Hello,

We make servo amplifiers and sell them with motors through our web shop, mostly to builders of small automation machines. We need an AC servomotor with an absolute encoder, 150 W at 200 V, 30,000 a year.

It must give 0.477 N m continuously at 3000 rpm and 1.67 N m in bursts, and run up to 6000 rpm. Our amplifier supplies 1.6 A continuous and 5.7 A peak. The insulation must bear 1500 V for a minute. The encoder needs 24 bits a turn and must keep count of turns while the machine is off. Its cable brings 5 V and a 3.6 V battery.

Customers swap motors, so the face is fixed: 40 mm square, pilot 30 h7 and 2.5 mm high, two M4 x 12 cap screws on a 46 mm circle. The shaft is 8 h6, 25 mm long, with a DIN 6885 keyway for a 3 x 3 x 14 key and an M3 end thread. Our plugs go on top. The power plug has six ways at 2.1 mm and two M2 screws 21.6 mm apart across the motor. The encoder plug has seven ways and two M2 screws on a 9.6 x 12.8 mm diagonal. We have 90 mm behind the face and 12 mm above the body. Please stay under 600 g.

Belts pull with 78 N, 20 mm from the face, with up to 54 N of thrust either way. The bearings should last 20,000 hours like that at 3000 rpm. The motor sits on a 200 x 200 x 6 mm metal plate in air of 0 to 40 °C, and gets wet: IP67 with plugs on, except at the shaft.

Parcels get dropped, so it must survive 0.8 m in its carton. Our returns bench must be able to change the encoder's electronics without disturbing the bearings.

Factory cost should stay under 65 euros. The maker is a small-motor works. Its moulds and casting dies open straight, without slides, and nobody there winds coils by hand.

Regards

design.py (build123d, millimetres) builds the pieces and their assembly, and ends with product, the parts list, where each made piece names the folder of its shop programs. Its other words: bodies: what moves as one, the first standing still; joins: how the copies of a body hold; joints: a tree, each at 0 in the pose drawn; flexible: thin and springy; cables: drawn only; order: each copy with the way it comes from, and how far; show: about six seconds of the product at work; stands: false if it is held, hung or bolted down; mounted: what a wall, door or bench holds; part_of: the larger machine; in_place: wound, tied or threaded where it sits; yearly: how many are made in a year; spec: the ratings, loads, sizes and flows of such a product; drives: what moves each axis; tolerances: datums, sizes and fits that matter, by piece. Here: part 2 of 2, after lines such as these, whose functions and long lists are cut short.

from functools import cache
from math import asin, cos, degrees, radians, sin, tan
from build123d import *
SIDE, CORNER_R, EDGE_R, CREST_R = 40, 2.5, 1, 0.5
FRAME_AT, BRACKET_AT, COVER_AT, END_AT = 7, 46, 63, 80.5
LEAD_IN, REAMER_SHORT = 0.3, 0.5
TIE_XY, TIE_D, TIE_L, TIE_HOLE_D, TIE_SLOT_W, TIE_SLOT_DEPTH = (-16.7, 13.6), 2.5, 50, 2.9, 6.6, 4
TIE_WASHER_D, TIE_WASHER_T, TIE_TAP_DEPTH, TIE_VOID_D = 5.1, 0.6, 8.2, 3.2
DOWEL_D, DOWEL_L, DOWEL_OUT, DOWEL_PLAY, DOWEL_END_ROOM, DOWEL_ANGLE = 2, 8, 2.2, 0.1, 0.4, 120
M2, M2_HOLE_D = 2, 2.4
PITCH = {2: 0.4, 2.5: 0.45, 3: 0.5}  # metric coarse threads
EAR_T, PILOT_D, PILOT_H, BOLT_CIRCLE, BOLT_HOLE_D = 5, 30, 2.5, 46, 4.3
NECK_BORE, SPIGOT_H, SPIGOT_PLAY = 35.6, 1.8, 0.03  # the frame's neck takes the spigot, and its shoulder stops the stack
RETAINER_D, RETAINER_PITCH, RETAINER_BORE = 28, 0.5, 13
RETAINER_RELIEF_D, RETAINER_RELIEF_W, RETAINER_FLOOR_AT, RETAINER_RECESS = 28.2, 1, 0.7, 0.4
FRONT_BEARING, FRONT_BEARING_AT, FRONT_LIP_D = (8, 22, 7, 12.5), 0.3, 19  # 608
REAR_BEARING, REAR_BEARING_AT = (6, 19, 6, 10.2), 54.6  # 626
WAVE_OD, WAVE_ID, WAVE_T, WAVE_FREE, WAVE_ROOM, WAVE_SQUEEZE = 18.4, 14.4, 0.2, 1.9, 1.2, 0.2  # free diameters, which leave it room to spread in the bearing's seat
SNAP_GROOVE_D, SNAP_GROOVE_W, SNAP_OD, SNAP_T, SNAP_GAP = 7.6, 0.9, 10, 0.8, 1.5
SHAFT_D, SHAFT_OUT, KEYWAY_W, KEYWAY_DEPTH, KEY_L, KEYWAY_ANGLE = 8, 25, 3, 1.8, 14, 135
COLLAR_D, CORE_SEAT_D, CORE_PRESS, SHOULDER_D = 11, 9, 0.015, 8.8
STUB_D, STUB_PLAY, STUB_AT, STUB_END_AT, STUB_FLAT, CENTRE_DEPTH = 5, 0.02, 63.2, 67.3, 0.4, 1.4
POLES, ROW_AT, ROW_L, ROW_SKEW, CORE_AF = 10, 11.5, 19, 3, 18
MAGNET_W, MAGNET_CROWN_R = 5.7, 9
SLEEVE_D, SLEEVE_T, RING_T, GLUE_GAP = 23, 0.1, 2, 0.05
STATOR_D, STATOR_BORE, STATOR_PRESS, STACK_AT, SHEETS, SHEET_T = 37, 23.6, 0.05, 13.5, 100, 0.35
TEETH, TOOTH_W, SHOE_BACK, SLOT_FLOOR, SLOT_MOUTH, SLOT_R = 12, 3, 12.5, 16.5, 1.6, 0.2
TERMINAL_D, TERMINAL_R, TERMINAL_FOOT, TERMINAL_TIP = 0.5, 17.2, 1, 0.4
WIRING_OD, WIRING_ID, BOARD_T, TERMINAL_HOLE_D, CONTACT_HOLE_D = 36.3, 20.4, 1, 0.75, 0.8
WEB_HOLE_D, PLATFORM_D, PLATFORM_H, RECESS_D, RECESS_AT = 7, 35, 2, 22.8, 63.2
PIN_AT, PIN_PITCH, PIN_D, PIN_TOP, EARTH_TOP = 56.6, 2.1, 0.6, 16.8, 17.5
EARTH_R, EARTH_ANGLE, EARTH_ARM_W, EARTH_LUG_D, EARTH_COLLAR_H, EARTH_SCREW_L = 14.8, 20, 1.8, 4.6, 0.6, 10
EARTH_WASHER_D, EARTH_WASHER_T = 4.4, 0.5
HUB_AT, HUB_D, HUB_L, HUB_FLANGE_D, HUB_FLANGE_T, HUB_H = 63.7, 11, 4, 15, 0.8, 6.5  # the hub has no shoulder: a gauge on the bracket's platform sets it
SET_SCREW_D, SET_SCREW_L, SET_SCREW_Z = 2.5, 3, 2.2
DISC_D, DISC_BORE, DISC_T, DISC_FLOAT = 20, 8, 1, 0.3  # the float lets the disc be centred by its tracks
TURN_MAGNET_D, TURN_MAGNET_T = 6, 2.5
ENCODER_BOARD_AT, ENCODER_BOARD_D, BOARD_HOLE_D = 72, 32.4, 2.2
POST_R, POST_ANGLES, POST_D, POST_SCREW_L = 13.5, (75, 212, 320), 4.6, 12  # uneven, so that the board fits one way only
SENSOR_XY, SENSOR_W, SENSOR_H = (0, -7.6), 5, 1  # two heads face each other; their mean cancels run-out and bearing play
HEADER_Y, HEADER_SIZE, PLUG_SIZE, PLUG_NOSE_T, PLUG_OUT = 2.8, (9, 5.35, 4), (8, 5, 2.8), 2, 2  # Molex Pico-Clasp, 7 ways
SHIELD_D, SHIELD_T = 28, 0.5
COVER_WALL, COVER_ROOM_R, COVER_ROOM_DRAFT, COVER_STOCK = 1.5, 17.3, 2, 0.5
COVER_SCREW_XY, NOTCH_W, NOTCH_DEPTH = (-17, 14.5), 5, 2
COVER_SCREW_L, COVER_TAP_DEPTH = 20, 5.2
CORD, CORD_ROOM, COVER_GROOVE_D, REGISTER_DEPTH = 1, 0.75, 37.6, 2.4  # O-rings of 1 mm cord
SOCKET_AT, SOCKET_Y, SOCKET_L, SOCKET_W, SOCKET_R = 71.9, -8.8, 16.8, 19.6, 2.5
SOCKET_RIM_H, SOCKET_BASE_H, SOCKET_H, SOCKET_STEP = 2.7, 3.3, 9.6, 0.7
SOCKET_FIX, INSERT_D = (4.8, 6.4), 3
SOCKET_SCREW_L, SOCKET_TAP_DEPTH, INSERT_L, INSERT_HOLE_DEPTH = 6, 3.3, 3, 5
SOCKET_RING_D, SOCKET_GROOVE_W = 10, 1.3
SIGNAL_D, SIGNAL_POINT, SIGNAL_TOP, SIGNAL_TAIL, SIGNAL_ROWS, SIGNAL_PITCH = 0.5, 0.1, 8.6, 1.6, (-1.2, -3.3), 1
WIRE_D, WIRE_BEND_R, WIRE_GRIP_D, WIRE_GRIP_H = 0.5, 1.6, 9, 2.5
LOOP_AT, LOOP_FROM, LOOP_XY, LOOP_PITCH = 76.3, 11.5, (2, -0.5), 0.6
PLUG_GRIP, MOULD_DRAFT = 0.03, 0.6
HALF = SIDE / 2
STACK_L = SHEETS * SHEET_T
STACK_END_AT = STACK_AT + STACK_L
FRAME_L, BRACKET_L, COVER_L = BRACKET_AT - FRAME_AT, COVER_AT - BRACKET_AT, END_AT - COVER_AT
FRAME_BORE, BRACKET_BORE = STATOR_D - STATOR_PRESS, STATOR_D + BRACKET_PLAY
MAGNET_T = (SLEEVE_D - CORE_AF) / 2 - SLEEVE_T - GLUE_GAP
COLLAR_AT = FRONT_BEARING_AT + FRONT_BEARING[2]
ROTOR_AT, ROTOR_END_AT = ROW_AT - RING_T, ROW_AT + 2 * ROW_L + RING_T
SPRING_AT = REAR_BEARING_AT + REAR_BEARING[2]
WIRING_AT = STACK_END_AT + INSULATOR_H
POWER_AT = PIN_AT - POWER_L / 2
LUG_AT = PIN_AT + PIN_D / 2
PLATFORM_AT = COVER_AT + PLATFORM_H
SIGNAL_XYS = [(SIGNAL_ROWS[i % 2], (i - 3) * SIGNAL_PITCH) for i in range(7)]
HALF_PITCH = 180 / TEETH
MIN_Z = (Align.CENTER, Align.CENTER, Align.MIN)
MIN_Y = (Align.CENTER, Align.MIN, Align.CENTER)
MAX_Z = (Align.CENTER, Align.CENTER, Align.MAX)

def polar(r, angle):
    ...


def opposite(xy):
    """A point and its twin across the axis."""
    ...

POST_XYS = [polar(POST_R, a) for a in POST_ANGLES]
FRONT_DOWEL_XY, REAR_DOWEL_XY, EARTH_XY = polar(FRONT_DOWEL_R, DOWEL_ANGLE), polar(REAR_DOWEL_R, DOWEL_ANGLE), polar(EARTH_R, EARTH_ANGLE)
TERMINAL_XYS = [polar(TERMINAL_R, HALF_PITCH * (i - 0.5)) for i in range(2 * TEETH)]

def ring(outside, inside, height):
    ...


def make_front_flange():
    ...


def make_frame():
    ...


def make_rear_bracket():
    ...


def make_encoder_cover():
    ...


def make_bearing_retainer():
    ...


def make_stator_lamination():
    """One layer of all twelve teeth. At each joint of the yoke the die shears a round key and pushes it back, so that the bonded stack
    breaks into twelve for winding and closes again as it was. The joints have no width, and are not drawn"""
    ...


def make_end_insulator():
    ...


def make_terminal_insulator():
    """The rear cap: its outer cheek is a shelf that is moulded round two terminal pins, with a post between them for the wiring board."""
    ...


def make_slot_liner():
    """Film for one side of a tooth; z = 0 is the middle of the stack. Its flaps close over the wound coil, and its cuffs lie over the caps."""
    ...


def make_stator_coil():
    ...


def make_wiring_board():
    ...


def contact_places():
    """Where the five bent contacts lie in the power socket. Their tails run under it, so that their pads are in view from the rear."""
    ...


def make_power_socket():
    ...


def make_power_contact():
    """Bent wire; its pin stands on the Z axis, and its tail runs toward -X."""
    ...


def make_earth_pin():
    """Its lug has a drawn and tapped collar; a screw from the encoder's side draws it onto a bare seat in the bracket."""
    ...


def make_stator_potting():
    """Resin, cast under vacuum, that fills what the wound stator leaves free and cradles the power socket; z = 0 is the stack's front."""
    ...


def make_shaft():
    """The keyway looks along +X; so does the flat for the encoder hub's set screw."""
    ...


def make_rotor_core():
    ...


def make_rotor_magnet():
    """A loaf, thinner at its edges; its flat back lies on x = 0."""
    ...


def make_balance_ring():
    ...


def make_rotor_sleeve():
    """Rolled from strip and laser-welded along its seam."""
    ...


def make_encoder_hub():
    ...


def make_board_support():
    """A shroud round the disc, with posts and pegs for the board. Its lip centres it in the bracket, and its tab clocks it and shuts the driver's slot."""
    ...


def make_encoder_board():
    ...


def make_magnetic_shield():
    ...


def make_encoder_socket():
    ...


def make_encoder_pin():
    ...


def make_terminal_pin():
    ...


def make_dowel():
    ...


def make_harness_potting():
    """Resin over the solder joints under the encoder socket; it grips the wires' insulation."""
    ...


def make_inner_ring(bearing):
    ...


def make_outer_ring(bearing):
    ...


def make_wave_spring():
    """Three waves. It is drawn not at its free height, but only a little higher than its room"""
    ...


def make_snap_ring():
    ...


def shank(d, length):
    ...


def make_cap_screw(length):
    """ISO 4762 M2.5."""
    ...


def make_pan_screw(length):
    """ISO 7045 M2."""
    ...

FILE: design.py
def make_set_screw():
    with BuildPart() as screw:
        revolve(shank(SET_SCREW_D, SET_SCREW_L), Axis.Z)
        with BuildSketch():
            RegularPolygon(0.65, 6, major_radius=False)
        extrude(amount=-1.2, mode=Mode.SUBTRACT)
    return screw.part


def make_insert():
    with BuildPart() as insert:
        Cylinder(INSERT_D / 2, INSERT_L, align=MAX_Z)
        Hole(M2 / 2)
    return insert.part


def make_o_ring(bore):
    with BuildPart() as seal:
        Torus((bore + CORD) / 2, CORD / 2)
    return seal.part


def make_turn_magnet():
    with BuildPart() as magnet:
        Cylinder(TURN_MAGNET_D / 2, TURN_MAGNET_T, align=MIN_Z)
        chamfer(magnet.edges().filter_by(GeomType.CIRCLE), 0.15)
    return magnet.part


def make_optical_sensor():
    with BuildPart() as sensor:
        Box(SENSOR_W, SENSOR_W, SENSOR_H, align=MAX_Z)
    return sensor.part


def make_harness_header():
    """Its mouth looks along -Y."""
    with BuildPart() as header:
        Box(*HEADER_SIZE, align=MIN_Z)
        with Locations((0, -HEADER_SIZE[1] / 2 - PLUG_OUT, HEADER_SIZE[2] / 2)):
            Box(PLUG_SIZE[0] - PLUG_GRIP, PLUG_SIZE[1], PLUG_NOSE_T, align=MIN_Y, mode=Mode.SUBTRACT)
    return header.part


def make_harness_plug():
    """The wires enter at y = 0."""
    with BuildPart() as plug:
        Box(*PLUG_SIZE[:2], PLUG_NOSE_T, align=MIN_Y)
        Box(PLUG_SIZE[0], PLUG_OUT, PLUG_SIZE[2], align=MIN_Y)
    return plug.part


# ---------------------------------------------------------------- assembly

AXIS_TURN = Location(Plane.YZ)
FLIP = Rot(180, 0, 0)
PLUG_END = HEADER_Y - HEADER_SIZE[1] / 2 - PLUG_OUT
WIRE_AT = ENCODER_BOARD_AT + BOARD_T + HEADER_SIZE[2] / 2


def on_axis(at, x=0, y=0, turn=0):
    return Pos(at, x, HALF + y) * AXIS_TURN * Rot(0, 0, turn)


def on_rotor(at, turn=0):
    return on_axis(at, turn=KEYWAY_ANGLE + turn)


def on_socket(x, y, z):
    return Pos(SOCKET_AT + x, SOCKET_Y + y, SIDE + z)


if __name__ == "__main__":
    lamination, liner, coil, terminal = make_stator_lamination(), make_slot_liner(), make_stator_coil(), make_terminal_pin()
    front_cap, rear_cap, dowel, sensor = make_end_insulator(), make_terminal_insulator(), make_dowel(), make_optical_sensor()
    core, magnet, balance_ring = make_rotor_core(), make_rotor_magnet(), make_balance_ring()
    contact, signal_pin, insert = make_power_contact(), make_encoder_pin(), make_insert()
    tie_screw, tie_washer = make_cap_screw(TIE_L), ring(TIE_WASHER_D, TIE_D + 0.1, TIE_WASHER_T)
    cover_screw, board_screw, socket_screw = (make_pan_screw(length) for length in (COVER_SCREW_L, POST_SCREW_L, SOCKET_SCREW_L))
    teeth = [2 * HALF_PITCH * i for i in range(TEETH)]
    rows = [(ROW_AT + i * ROW_L, i * ROW_SKEW) for i in range(2)]
    assembly = Compound(children=[
        on_axis(0) * make_front_flange(),  # Front flange-1
        on_axis(FRAME_AT) * make_frame(),  # Frame-1
        on_axis(BRACKET_AT) * make_rear_bracket(),  # Rear bracket-1
        on_axis(COVER_AT) * make_encoder_cover(),  # Encoder cover-1
        on_axis(FRAME_AT - DOWEL_OUT, *FRONT_DOWEL_XY) * dowel,  # Dowel-1
        on_axis(BRACKET_AT + DOWEL_OUT - DOWEL_L, *REAR_DOWEL_XY) * dowel,  # Dowel-2
        on_axis(-PILOT_H) * make_bearing_retainer(),  # Bearing retainer-1
        *[on_axis(TIE_SLOT_DEPTH - TIE_WASHER_T, *xy) * FLIP * tie_screw for xy in opposite(TIE_XY)],  # Tie screw
        *[on_axis(TIE_SLOT_DEPTH - TIE_WASHER_T, *xy) * tie_washer for xy in opposite(TIE_XY)],  # Spring washer
        *[on_axis(END_AT - NOTCH_DEPTH, *xy) * cover_screw for xy in opposite(COVER_SCREW_XY)],  # Cover screw, thread lock
        on_axis(COVER_AT + CORD_ROOM / 2) * make_o_ring(PLATFORM_D),  # Cover O-ring-1
        *[on_axis(STACK_AT + i * SHEET_T) * lamination for i in range(SHEETS)],  # Stator lamination
        *[on_axis(STACK_AT, turn=turn) * FLIP * front_cap for turn in teeth],  # End insulator
        *[on_axis(STACK_END_AT, turn=turn) * rear_cap for turn in teeth],  # Terminal insulator
        *[on_axis(STACK_END_AT + TERMINAL_FOOT, *xy) * terminal for xy in TERMINAL_XYS],  # Terminal pin
        *[on_axis(STACK_AT + STACK_L / 2, turn=turn) * side * liner for turn in teeth for side in (FLIP, Location())],  # Slot liner
        *[on_axis(STACK_AT + STACK_L / 2, turn=turn) * coil for turn in teeth],  # Stator coil
        on_axis(WIRING_AT) * make_wiring_board(),  # Wiring board-1
        on_axis(STACK_AT) * make_stator_potting(),  # Stator potting-1
        Pos(POWER_AT, 0, HALF) * make_power_socket(),  # Power socket-1
        *[Pos(POWER_AT, 0, HALF) * place * contact for place in contact_places()],  # Power contact
        on_axis(LUG_AT - PIN_D) * make_earth_pin(),  # Earth pin-1
        on_axis(PLATFORM_AT, *EARTH_XY) * ring(EARTH_WASHER_D, M2 + 0.1, EARTH_WASHER_T),  # Earth spring washer-1
        on_axis(PLATFORM_AT + EARTH_WASHER_T, *EARTH_XY) * make_pan_screw(EARTH_SCREW_L),  # Earth screw-1
        on_rotor(-SHAFT_OUT) * make_shaft(),  # Shaft-1
        *[on_rotor(at, turn) * core for at, turn in rows],  # Rotor core
        *[on_rotor(at, turn + 360 / POLES * i) * Pos(CORE_AF / 2, 0, 0) * magnet for at, turn in rows for i in range(POLES)],  # Rotor magnet
        *[on_rotor(at) * balance_ring for at in (ROTOR_AT, ROTOR_END_AT - RING_T)],  # Balance ring
        on_rotor(ROTOR_AT) * make_rotor_sleeve(),  # Rotor sleeve-1
        on_rotor(FRONT_BEARING_AT) * make_inner_ring(FRONT_BEARING),  # Front bearing inner ring-1
        on_axis(FRONT_BEARING_AT) * make_outer_ring(FRONT_BEARING),  # Front bearing outer ring-1
        on_rotor(REAR_BEARING_AT) * make_inner_ring(REAR_BEARING),  # Rear bearing inner ring-1
        on_axis(REAR_BEARING_AT) * make_outer_ring(REAR_BEARING),  # Rear bearing outer ring-1
        on_rotor(FRONT_BEARING_AT - SNAP_T) * make_snap_ring(),  # Snap ring-1
        on_axis(SPRING_AT - WAVE_SQUEEZE / 2) * make_wave_spring(),  # Wave spring-1
        on_rotor(HUB_AT) * make_encoder_hub(),  # Encoder hub-1
        on_rotor(HUB_AT + SET_SCREW_Z) * Pos(STUB_D / 2 - STUB_FLAT + SET_SCREW_L, 0, 0) * Rot(0, 90, 0) * make_set_screw(),  # Hub set screw, thread lock-1
        on_rotor(HUB_AT + HUB_L + HUB_FLANGE_T) * ring(DISC_D, DISC_BORE, DISC_T),  # Encoder code disc-1
        on_rotor(HUB_AT + HUB_H - TURN_MAGNET_T) * make_turn_magnet(),  # Turn count magnet-1
        on_axis(PLATFORM_AT) * make_board_support(),  # Board support-1
        on_axis(ENCODER_BOARD_AT) * make_encoder_board(),  # Encoder board-1
        *[on_axis(ENCODER_BOARD_AT, *xy) * sensor for xy in opposite(SENSOR_XY)],  # Optical sensor
        on_axis(ENCODER_BOARD_AT + BOARD_T, SOCKET_Y, HEADER_Y) * make_harness_header(),  # Harness header-1
        on_axis(WIRE_AT, SOCKET_Y, PLUG_END) * make_harness_plug(),  # Harness plug-1
        *[on_axis(ENCODER_BOARD_AT + BOARD_T, *xy) * board_screw for xy in POST_XYS],  # Board screw, thread lock
        on_axis(END_AT - COVER_WALL - SHIELD_T) * make_magnetic_shield(),  # Magnetic shield-1
        on_socket(0, 0, 0) * make_encoder_socket(),  # Encoder socket-1
        on_socket(0, 0, CORD_ROOM / 2) * make_o_ring(SOCKET_RING_D),  # Socket O-ring-1
        *[on_socket(x, y, -SIGNAL_TAIL) * signal_pin for x, y in SIGNAL_XYS],  # Encoder pin
        on_socket(0, 0, 0) * make_harness_potting(),  # Harness potting-1
        *[on_socket(-x, y, SOCKET_H) * insert for x, y in opposite(SOCKET_FIX)],  # Threaded insert
        *[on_socket(x, y, SOCKET_BASE_H) * socket_screw for x, y in opposite(SOCKET_FIX)],  # Socket screw, thread lock
    ])


def copies(name, count):
    return [f"{name}-{i + 1}" for i in range(count)]


def put(names, way, travel):
    return {"put": [names] if isinstance(names, str) else names, "from": way, "travel": travel}


def thread(male, d, pitch, start, end):
    return {"male": male, "d": d, "pitch": pitch, "from": list(start), "to": list(end)}


def harness_way(x, y):
    """One wire of 68 mm, from its pin down the cover's well, once round behind the board, and up into the plug."""
    pin, across, lane = SOCKET_AT + x, SOCKET_Y + y, LOOP_PITCH * y
    level, knee = HALF - WIRE_GRIP_H - WIRE_BEND_R, 3 * LOOP_PITCH + WIRE_BEND_R
    (u, v), r = LOOP_XY, LOOP_FROM - knee + lane - LOOP_XY[1]
    way = [(pin, across, HALF - SIGNAL_TAIL, DOWN), (pin, across, HALF - WIRE_GRIP_H, DOWN), (pin + WIRE_BEND_R, across, level, REAR), (WIRE_AT - WIRE_BEND_R, across, level, REAR),
           (WIRE_AT, across, level - WIRE_BEND_R, DOWN), (WIRE_AT, SOCKET_Y + lane, LOOP_FROM, DOWN), (WIRE_AT, SOCKET_Y + knee, v + r, FAR),
           (LOOP_AT, u, v + r, FAR), (LOOP_AT, u + r, v, DOWN), (LOOP_AT, u, v - r, NEAR), (LOOP_AT, SOCKET_Y + 1.5 * knee, v - r, NEAR),
           (WIRE_AT, SOCKET_Y - y, PLUG_END - 1, UP), (WIRE_AT, SOCKET_Y - y, PLUG_END, UP)]
    return [["housing", [at, side, HALF + height], heading] for at, side, height, heading in way]


FRONT, REAR, UP, DOWN, FAR, NEAR = [-1, 0, 0], [1, 0, 0], [0, 0, 1], [0, 0, -1], [0, 1, 0], [0, -1, 0]
LAMINATIONS, MAGNETS = copies("Stator lamination", SHEETS), copies("Rotor magnet", 2 * POLES)
FRONT_CAPS, REAR_CAPS, TERMINALS = copies("End insulator", TEETH), copies("Terminal insulator", TEETH), copies("Terminal pin", 2 * TEETH)
LINERS, COILS, CONTACTS, SIGNAL_PINS = copies("Slot liner", 2 * TEETH), copies("Stator coil", TEETH), copies("Power contact", 5), copies("Encoder pin", 7)
SHEETS_IN_FRAME = int((BRACKET_AT - LEAD_IN - STACK_AT) / SHEET_T)
WIRE_COLOURS = ("red", "black", "orange", "white", "blue", "yellow", "green")

product = {
    "name": "AC servomotor, 150 W, 200 V, 40 mm flange, with absolute encoder",
    "yearly": 30000,
    "pieces": {
        "Front flange": {"folder": "front_flange", "material": "aluminium A380", "finish": "aluminium",
                         "threads": [thread(False, RETAINER_D, RETAINER_PITCH, (0, 0, -PILOT_H), (0, 0, RETAINER_FLOOR_AT - RETAINER_RELIEF_W))]},
        "Frame": {"folder": "frame", "material": "aluminium 6063-T6", "finish": "#403e45 paint"},
        "Rear bracket": {"folder": "rear_bracket", "material": "aluminium A380", "finish": "#403e45 paint", "inside": "aluminium"},
        "Encoder cover": {"folder": "encoder_cover", "material": "aluminium A380", "finish": "#403e45 paint"},
        "Bearing retainer": {"folder": "bearing_retainer", "material": "free-cutting steel 11SMnPb30", "finish": "blackened steel",  # screwed in with thread lock
                             "threads": [thread(True, RETAINER_D, RETAINER_PITCH, (0, 0, 0), (0, 0, PILOT_H + FRONT_BEARING_AT))]},
        "Stator lamination": {"folder": "stator_lamination", "material": "electrical steel M270-35A", "finish": "steel"},
        "End insulator": {"folder": "end_insulator", "material": "PPS-GF40", "finish": "#d8cdb0 plastic"},
        "Terminal insulator": {"folder": "terminal_insulator", "material": "PPS-GF40", "finish": "#d8cdb0 plastic"},
        "Wiring board": {"folder": "wiring_board", "material": "FR4", "finish": "green plastic"},
        "Power socket": {"folder": "power_socket", "material": "PBT-GF30 V0", "finish": "black plastic"},
        "Power contact": {"folder": "power_contact", "material": "brass C260", "finish": "gold"},
        "Earth pin": {"folder": "earth_pin", "material": "brass C260", "finish": "gold",  # the lug, which lies on aluminium, is tinned
                      "threads": [thread(False, M2, PITCH[M2], (*EARTH_XY, PIN_D), (*EARTH_XY, -EARTH_COLLAR_H))]},
        "Shaft": {"folder": "shaft", "material": "steel C45", "finish": "steel"},
        "Rotor core": {"folder": "rotor_core", "material": "sintered steel", "finish": "steel"},  # iron-copper-carbon FC-0208, which yields at about 400 MPa
        "Balance ring": {"folder": "balance_ring", "material": "brass C260", "finish": "brass"},
        "Rotor sleeve": {"folder": "rotor_sleeve", "material": "stainless steel 304", "finish": "stainless steel"},
        "Encoder hub": {"folder": "encoder_hub", "material": "aluminium 6061-T6", "finish": "aluminium"},
        "Board support": {"folder": "board_support", "material": "PPS-GF40", "finish": "black plastic"},
        "Encoder board": {"folder": "encoder_board", "material": "FR4", "finish": "green plastic"},
        "Magnetic shield": {"folder": "magnetic_shield", "material": "steel DC01", "finish": "zinc steel"},
        "Encoder socket": {"folder": "encoder_socket", "material": "PBT-GF30 V0", "finish": "#2c2b30 plastic"},
        "Encoder pin": {"folder": "encoder_pin", "material": "brass C260", "finish": "gold"},
        "Stator coil": {"bought": "enamelled copper winding wire 0.335 mm, grade 2, class F, 48 turns, 0.82 ohm", "material": "copper", "finish": "copper", "grams": 3.4},  # drawn as one solid
        "Slot liner": {"bought": "PEN slot insulation film 0.125, class F, from the reel", "material": "PEN", "finish": "white plastic", "grams": 0.08, "flexible": True},  # the lining machine cuts and creases it; the flaps' overlap is not drawn
        "Terminal pin": {"bought": "coil former terminal pin 0.5 x 4.4, tinned phosphor bronze", "material": "phosphor bronze", "finish": "tin", "grams": 0.008},
        "Stator potting": {"bought": "epoxy potting resin, filled, class F", "material": "epoxy", "finish": "black plastic", "grams": 10},  # with what soaks into the coils
        "Harness potting": {"bought": "epoxy potting resin, thixotropic, class F", "material": "epoxy", "finish": "black plastic", "grams": 0.2},
        "Rotor magnet": {"bought": f"NdFeB loaf magnet N42SH {ROW_L} x {MAGNET_W} x {MAGNET_T:.2f}, nickel-plated", "material": "NdFeB", "finish": "nickel", "grams": 1.79},
        "Dowel": {"bought": f"ISO2338 {DOWEL_D}x{DOWEL_L}"},
        "Front bearing inner ring": {"bought": "BEARING 608"},
        "Front bearing outer ring": {"bought": "BEARING 608"},
        "Rear bearing inner ring": {"bought": "BEARING 626"},
        "Rear bearing outer ring": {"bought": "BEARING 626"},
        "Snap ring": {"bought": "snap ring (circlip without lugs) for an 8 mm shaft", "material": "spring steel", "finish": "steel", "grams": 0.2, "flexible": True},
        "Wave spring": {"bought": f"wave spring washer {WAVE_ID} x {WAVE_OD} x {WAVE_T} for bearing preload, preset, free height {WAVE_FREE}, 21 N at {WAVE_ROOM} mm", "material": "spring steel", "finish": "steel", "grams": 0.17, "flexible": True},  # 15 to 28 N over the tolerances of its room
        "Encoder code disc": {"bought": "reflective glass code disc 20 x 8 x 1, absolute and sine tracks", "material": "glass", "finish": "chrome", "grams": 0.7},
        "Turn count magnet": {"bought": f"NdFeB disc magnet N35SH {TURN_MAGNET_D} x {TURN_MAGNET_T}, magnetised across its diameter, nickel-plated", "material": "NdFeB", "finish": "nickel", "grams": 0.53},
        "Optical sensor": {"bought": "reflective optical absolute encoder sensor, 24 bit, QFN-32, 3.3 V, 125 C", "material": "epoxy", "finish": "black plastic", "grams": 0.1},
        "Harness header": {"bought": "Molex Pico-Clasp 202396-0707 keyed socket, 7 ways, 1 A, 105 C", "material": "PA6", "finish": "#e8e0c8 plastic", "grams": 0.2},
        "Harness plug": {"bought": "Molex Pico-Clasp 501330-0700 keyed plug, 7 ways, 1 A, 105 C", "material": "PA6", "finish": "white plastic", "grams": 0.1},
        "Tie screw": {"bought": f"ISO4762 M2.5x{TIE_L}", "finish": "zinc steel"},
        "Spring washer": {"bought": "spring lock washer DIN 127 B 2.5", "material": "spring steel", "finish": "zinc steel", "grams": 0.06},
        "Earth screw": {"bought": f"ISO7045 M2x{EARTH_SCREW_L}", "finish": "zinc steel"},
        "Earth spring washer": {"bought": "spring lock washer DIN 127 B 2", "material": "spring steel", "finish": "zinc steel", "grams": 0.04},
        "Cover screw, thread lock": {"bought": f"ISO7045 M2x{COVER_SCREW_L}", "finish": "zinc steel"},
        "Board screw, thread lock": {"bought": f"ISO7045 M2x{POST_SCREW_L}", "finish": "zinc steel"},
        "Socket screw, thread lock": {"bought": f"ISO7045 M2x{SOCKET_SCREW_L}", "finish": "nickel"},
        "Hub set screw, thread lock": {"bought": f"ISO4026 M2.5x{SET_SCREW_L}"},
        "Threaded insert": {"bought": f"INSERT M2x{INSERT_L}"},
        "Cover O-ring": {"bought": f"ORING {PLATFORM_D}x{CORD}"},
        "Socket O-ring": {"bought": f"ORING {SOCKET_RING_D}x{CORD}"},
    },
    "bodies": {
        "housing": ["Frame-1"],
        "rotor": ["Shaft-1", *copies("Rotor core", 2), *MAGNETS, *copies("Balance ring", 2), "Rotor sleeve-1", "Front bearing inner ring-1", "Rear bearing inner ring-1",
                  "Snap ring-1", "Encoder hub-1", "Hub set screw, thread lock-1", "Encoder code disc-1", "Turn count magnet-1"],
    },
    "joins": [
        *[[a, b, "glue"] for a, b in zip(LAMINATIONS, LAMINATIONS[1:])],  # bonding varnish
        *[[sheet, "Frame-1", "press"] for sheet in LAMINATIONS[:SHEETS_IN_FRAME]],  # the frame is shrunk on, with class F epoxy in its bore; cured at 120 C, this fills the play of a small stack, so that the joint stays tight when hot
        *[[name, "Frame-1", "press"] for name in copies("Dowel", 2)],  # the rear one carries the torque when heat has eased the shrink fit
        ["Stator potting-1", "Frame-1", "glue"],
        *[[name, "Stator potting-1", "glue"] for name in (LAMINATIONS[0], LAMINATIONS[-1], *FRONT_CAPS, *REAR_CAPS, *LINERS, *COILS, "Wiring board-1", "Power socket-1", "Earth pin-1")],
        *[[REAR_CAPS[i // 2], pin, "overmould"] for i, pin in enumerate(TERMINALS)],
        *[[COILS[i // 2], pin, "solder"] for i, pin in enumerate(TERMINALS)],
        *[[name, "Wiring board-1", "solder"] for name in TERMINALS + CONTACTS],
        *[[name, "Power socket-1", "glue"] for name in (*CONTACTS, "Earth pin-1")],  # the glue shuts the holes against the resin, which then holds the tails
        *[[name, "Shaft-1", "press"] for name in copies("Rotor core", 2)],  # put on warm; 0.005 to 0.015 tight gives 170 MPa of hoop stress at most, and 8 N m a core at least
        *[[f"{end} bearing inner ring-1", "Shaft-1", "press"] for end in ("Front", "Rear")],  # ground up to the top of k5, the front one with retaining compound against the thrust; drawn size on size
        *[[name, other, "glue"] for i, name in enumerate(MAGNETS) for other in (f"Rotor core-{1 + i // POLES}", "Rotor sleeve-1")],
        *[[f"Balance ring-{i}", other, "glue"] for i in (1, 2) for other in (f"Rotor core-{i}", "Rotor sleeve-1")],
        ["Snap ring-1", "Shaft-1", "snap"],
        ["Encoder code disc-1", "Encoder hub-1", "glue"],
        ["Turn count magnet-1", "Encoder hub-1", "glue"],
        *[[name, "Encoder board-1", "solder"] for name in copies("Optical sensor", 2)],
        ["Harness header-1", "Encoder board-1", "solder"],
        ["Harness plug-1", "Harness header-1", "press"],  # a friction lock that pulls apart by hand
        ["Magnetic shield-1", "Encoder cover-1", "glue"],
        *[["Encoder socket-1", name, "overmould"] for name in SIGNAL_PINS],
        ["Harness potting-1", "Encoder socket-1", "glue"],
        *[[name, "Encoder socket-1", "press"] for name in copies("Threaded insert", 2)],  # knurled and set in hot, drawn plain
        # Anaerobic sealant seals both ends of the frame: the bead lies in the lead-in, and fills the register and a land of 1 mm or more. It is neither drawn nor a join
    ],
    "joints": [{"name": "shaft", "type": "hinge", "on": "housing", "moves": "rotor", "at": [0, 0, HALF], "axis": FRONT}],
    "drives": [{"joint": "shaft", "by": ["Stator potting-1", "Rotor sleeve-1"], "rated": 0.477, "peak": 1.67, "speed": 36000, "brake": False}],
    # Rails, all from the amplifier, which is a unit of its own and has the fuses, the overload trip and the stop circuit:
    #   three phases, 200 V, 1.6 A rated and 5.7 A peak: power contacts 1 to 3, wiring board, terminal pins, four coils a phase, star point
    #   protective earth: earth pin, its lug screwed to the rear bracket, tie screws, flange, frame and stack
    #   5 V, 0.15 A: encoder pins 1 and 2, harness, encoder board with its optical sensors and turn sensors
    #   3.6 V battery, 20 uA: encoder pins 3 and 4, harness, turn counter
    #   RS-485 pair: encoder pins 5 and 6; shield: encoder pin 7
    # The harness is soldered to the encoder pins and potted there; its loop lets the cover stand 45 mm off while the plug is fitted
    "cables": [{"d": WIRE_D, "finish": f"{colour} plastic", "through": harness_way(*xy)} for xy, colour in zip(SIGNAL_XYS, WIRE_COLOURS)],
    "order": [
        {"group": "terminal", "steps": [{"put": ["Power socket-1"]}, put(CONTACTS, DOWN, 6), put("Earth pin-1", DOWN, 7)]},
        {"group": "stator", "steps": [
            {"put": LAMINATIONS[:1]}, *[put(sheet, REAR, 5) for sheet in LAMINATIONS[1:]],
            # The stack is parted; each tooth is capped, lined and wound by itself, and the ring is closed again.
            *[put(cap, FRONT, 6) for cap in FRONT_CAPS], *[put(cap, REAR, 6) for cap in REAR_CAPS], put(TERMINALS, REAR, 4),
            *[{"put": [wrap], "in_place": "wound"} for i, coil in enumerate(COILS) for wrap in (*LINERS[2 * i:2 * i + 2], coil)],
            # All 24 pins are soldered and inspected before the socket comes; its five tails are then soldered from the rear, under it
            put("Wiring board-1", REAR, 4), put("@terminal", REAR, 4),
            # The potting mould stands on the stack's front, keys into its notch, and holds the socket by its mouth
            {"put": ["Stator potting-1"], "in_place": "poured"}]},
        {"group": "flange", "steps": [{"put": ["Front flange-1"]}, put(["Front bearing inner ring-1", "Front bearing outer ring-1"], FRONT, 12), put("Bearing retainer-1", FRONT, 5)]},
        {"group": "rotor", "steps": [
            {"put": ["Shaft-1"]}, put("Balance ring-1", REAR, 60), put("Rotor core-1", REAR, 60), put("Rotor core-2", REAR, 40),
            *[put(name, [0, *polar(1, KEYWAY_ANGLE + ROW_SKEW * (i // POLES) + 360 / POLES * i)], 6) for i, name in enumerate(MAGNETS)],
            put("Balance ring-2", REAR, 20), put("Rotor sleeve-1", REAR, 60), put(["Rear bearing inner ring-1", "Rear bearing outer ring-1"], REAR, 15),
            put("@flange", FRONT, 36), put("Snap ring-1", FRONT, 28)]},
        {"group": "bracket", "steps": [{"put": ["Rear bracket-1"]}, put("Wave spring-1", FRONT, 18)]},
        {"group": "hub", "steps": [{"put": ["Encoder hub-1"]}, put("Turn count magnet-1", REAR, 5)]},
        {"group": "board", "steps": [{"put": ["Encoder board-1"]}, put(copies("Optical sensor", 2), FRONT, 5), put("Harness header-1", REAR, 5)]},
        {"group": "socket", "steps": [
            {"put": SIGNAL_PINS}, put("Encoder socket-1", UP, 12), put(copies("Threaded insert", 2), UP, 5), {"put": ["Harness potting-1"], "in_place": "poured"}, put("Socket O-ring-1", DOWN, 4)]},
        {"group": "cover", "steps": [{"put": ["Encoder cover-1"]}, put("Magnetic shield-1", FRONT, 20), put("@socket", UP, 6), put(copies("Socket screw, thread lock", 2), UP, 14)]},
        # The stator slides along the rear dowel into the hot frame, up to its shoulder
        {"put": ["Frame-1"]}, put("Dowel-1", FRONT, 8), put("Dowel-2", REAR, 8), put("@stator", REAR, 42), put("@bracket", REAR, 16),
        # The rotor is carried by its flange, and a centre that reaches through the bracket's shaft hole holds its rear end off the teeth
        put("@rotor", FRONT, 64), put(copies("Spring washer", 2), FRONT, 8), put(copies("Tie screw", 2), FRONT, 56), put("Earth spring washer-1", REAR, 4), put("Earth screw-1", REAR, 12),
        # The hub is set by a gauge on the platform and locked through the driver's slot. The disc is then centred by its tracks on the turning shaft, and its glue cured by light
        put("@hub", REAR, 8), put("Hub set screw, thread lock-1", [0, *polar(1, KEYWAY_ANGLE)], 24), put("Encoder code disc-1", REAR, 5),
        # With the board on, the encoder is run against a master, and stores its corrections and the rotor's offset
        put("Board support-1", REAR, 10), put("@board", REAR, 8), put(copies("Board screw, thread lock", 3), REAR, 15),
        # The plug hangs on the harness, and is pushed in while the cover stands off
        put("Cover O-ring-1", REAR, 16), put("Harness plug-1", DOWN, 3.1), put("@cover", REAR, 18), put(copies("Cover screw, thread lock", 2), REAR, 24),
    ],
    "show": [{"move": {"shaft": 90}, "seconds": 0.8}, {"move": {"shaft": -180}, "seconds": 1.2}, {"move": {"shaft": 1440}, "seconds": 3, "steady": True}, {"move": {"shaft": 1080}, "seconds": 1}],
    "stands": False,
    "mounted": ["Front flange-1"],
    "part_of": "servo axis of a machine, with its amplifier",
    # Five lengths set the wave spring's room within 0.19: the flange's lip and seat, the frame, the bracket's spring seat and the shaft's rear shoulder
    "tolerances": {
        "Front flange": {"general": "ISO 2768-mK", "datums": [[0, PILOT_D / 2 + 2, 0], [PILOT_D / 2, 0, -PILOT_H / 2]],
                         "features": [{"at": [PILOT_D / 2, 0, -PILOT_H / 2], "size": "h7", "ra": 1.6},
                                      {"at": [FRONT_BEARING[1] / 2, 0, COLLAR_AT / 2], "size": "H6", "position": 0.02, "ra": 0.8},
                                      {"at": [(NECK_BORE - SPIGOT_PLAY) / 2, 0, FRAME_AT + SPIGOT_H / 2], "size": "h6", "position": 0.03},
                                      {"at": [*FRONT_DOWEL_XY, FRAME_AT - 1], "d": DOWEL_D + DOWEL_PLAY, "position": 0.05},
                                      {"at": [FRONT_LIP_D / 2 + 0.7, 0, COLLAR_AT], "place": 0.03}, {"at": [0, HALF - 1, FRAME_AT], "place": 0.03}]},
        "Frame": {"general": "ISO 2768-mK", "datums": [[0, HALF - 0.8, 0], [FRAME_BORE / 2, 0, FRAME_L / 2]],
                  "features": [{"at": [FRAME_BORE / 2, 0, FRAME_L / 2], "size": "H6"}, {"at": [NECK_BORE / 2, 0, SPIGOT_H], "size": "H7", "position": 0.02},
                               *[{"at": [*xy, z], "d": DOWEL_D, "size": "H7", "position": 0.05} for xy, z in ((FRONT_DOWEL_XY, 2), (REAR_DOWEL_XY, FRAME_L - 2))],
                               {"at": [(NECK_BORE + FRAME_BORE) / 4, 0, STACK_AT - FRAME_AT], "place": 0.05}, {"at": [0, HALF - 0.6, FRAME_L], "place": 0.04}]},

        "Stator lamination": {"general": "DIN 6930-m", "datums": [[SLOT_FLOOR, 0, 0], [STATOR_D / 2, 0, SHEET_T / 2]], "features": [{"at": [STATOR_D / 2, 0, SHEET_T / 2], "size": [-0.07, 0]}]},
        "Rotor core": {"general": "ISO 2768-mK", "datums": [[CORE_AF / 2 - 2, 0, 0], [CORE_SEAT_D / 2, 0, ROW_L / 2]], "features": [{"at": [CORE_SEAT_D / 2, 0, ROW_L / 2], "size": "H5"}]},
        "Rear bracket": {"general": "ISO 2768-mK", "datums": [[0, HALF - 0.7, 0], [BRACKET_BORE / 2, 0, 2]],
                         "features": [{"at": [BRACKET_BORE / 2, 0, 2], "size": "H7"},
                                      {"at": [REAR_BEARING[1] / 2, 0, SPRING_AT - BRACKET_AT - 2], "size": "H6", "position": 0.02, "ra": 0.8},
                                      {"at": [(PLATFORM_D - SPIGOT_PLAY) / 2, 0, BRACKET_L + 1], "size": "h8", "position": 0.1},
                                      {"at": [RECESS_D / 2, 0, BRACKET_L + 1], "size": "H8", "position": 0.05},
                                      {"at": [WAVE_ID / 2, 0, SPRING_AT + WAVE_ROOM - BRACKET_AT], "place": 0.05},
                                      {"at": [*polar(EARTH_R + 1.8, EARTH_ANGLE), LUG_AT - BRACKET_AT], "place": 0.05},
                                      {"at": [0, -POST_R, PLATFORM_AT - BRACKET_AT], "place": 0.05}]},
        "Encoder cover": {"general": "ISO 2768-mK", "datums": [[HALF - 0.6, 0, 0], [PLATFORM_D / 2, 0, REGISTER_DEPTH - 1]],
                          "features": [{"at": [PLATFORM_D / 2, 0, REGISTER_DEPTH - 1], "size": "H8"}, {"at": [(PLATFORM_D + COVER_GROOVE_D) / 4, 0, CORD_ROOM], "place": 0.05}]},
        "Encoder hub": {"general": "ISO 2768-fH", "datums": [[DISC_BORE / 2 + 2, 0, HUB_L + HUB_FLANGE_T], [-STUB_D / 2, 0, HUB_L / 2]], "features": [{"at": [-STUB_D / 2, 0, HUB_L / 2], "size": "H6"}]},
        "Shaft": {"general": "ISO 2768-mK", "datums": [[COLLAR_D / 2 - 0.5, 0, SHAFT_OUT + COLLAR_AT], [0, SHAFT_D / 2, SHAFT_OUT + COLLAR_AT / 2]],
                  "features": [{"at": [0, SHAFT_D / 2, SHAFT_OUT / 2], "size": "h6", "position": 0.02, "ra": 0.8},
                               {"at": [0, SHAFT_D / 2, SHAFT_OUT + COLLAR_AT / 2], "size": [0, 0.007], "ra": 0.4},
                               {"at": [0, (CORE_SEAT_D + CORE_PRESS) / 2, SHAFT_OUT + ROW_AT + ROW_L], "size": [-0.004, 0], "position": 0.02},
                               {"at": [0, REAR_BEARING[0] / 2, SHAFT_OUT + SPRING_AT - 2], "size": [0, 0.006], "position": 0.02, "ra": 0.4},
                               {"at": [0, (STUB_D - STUB_PLAY) / 2, SHAFT_OUT + HUB_AT + 1], "size": "h5", "position": 0.02},
                               {"at": [0, SHOULDER_D / 2 - 0.5, SHAFT_OUT + REAR_BEARING_AT], "place": 0.04},
                               {"at": [0, STUB_D / 2 - 1, SHAFT_OUT + STUB_END_AT], "place": 0.1}]},
    },
    "spec": {
        "size": [SHAFT_OUT + END_AT, SIDE, SIDE + SOCKET_H], "grams": 500, "volts": 200, "watts": 150, "rpm": 6000, "ip": 67, "celsius": [0, 40],  # IP67 with both plugs on, except at the shaft
        "mates": [["Front flange-1", f"PCD {BOLT_CIRCLE}"], ["Shaft-1", "M3"]],
        "loads": [{"on": "Shaft-1", "newtons": 78, "way": DOWN, "at": [-20, 0, HALF]}, {"on": "Shaft-1", "newtons": 54, "way": REAR, "at": [-SHAFT_OUT, 0, HALF]}],
    },
}
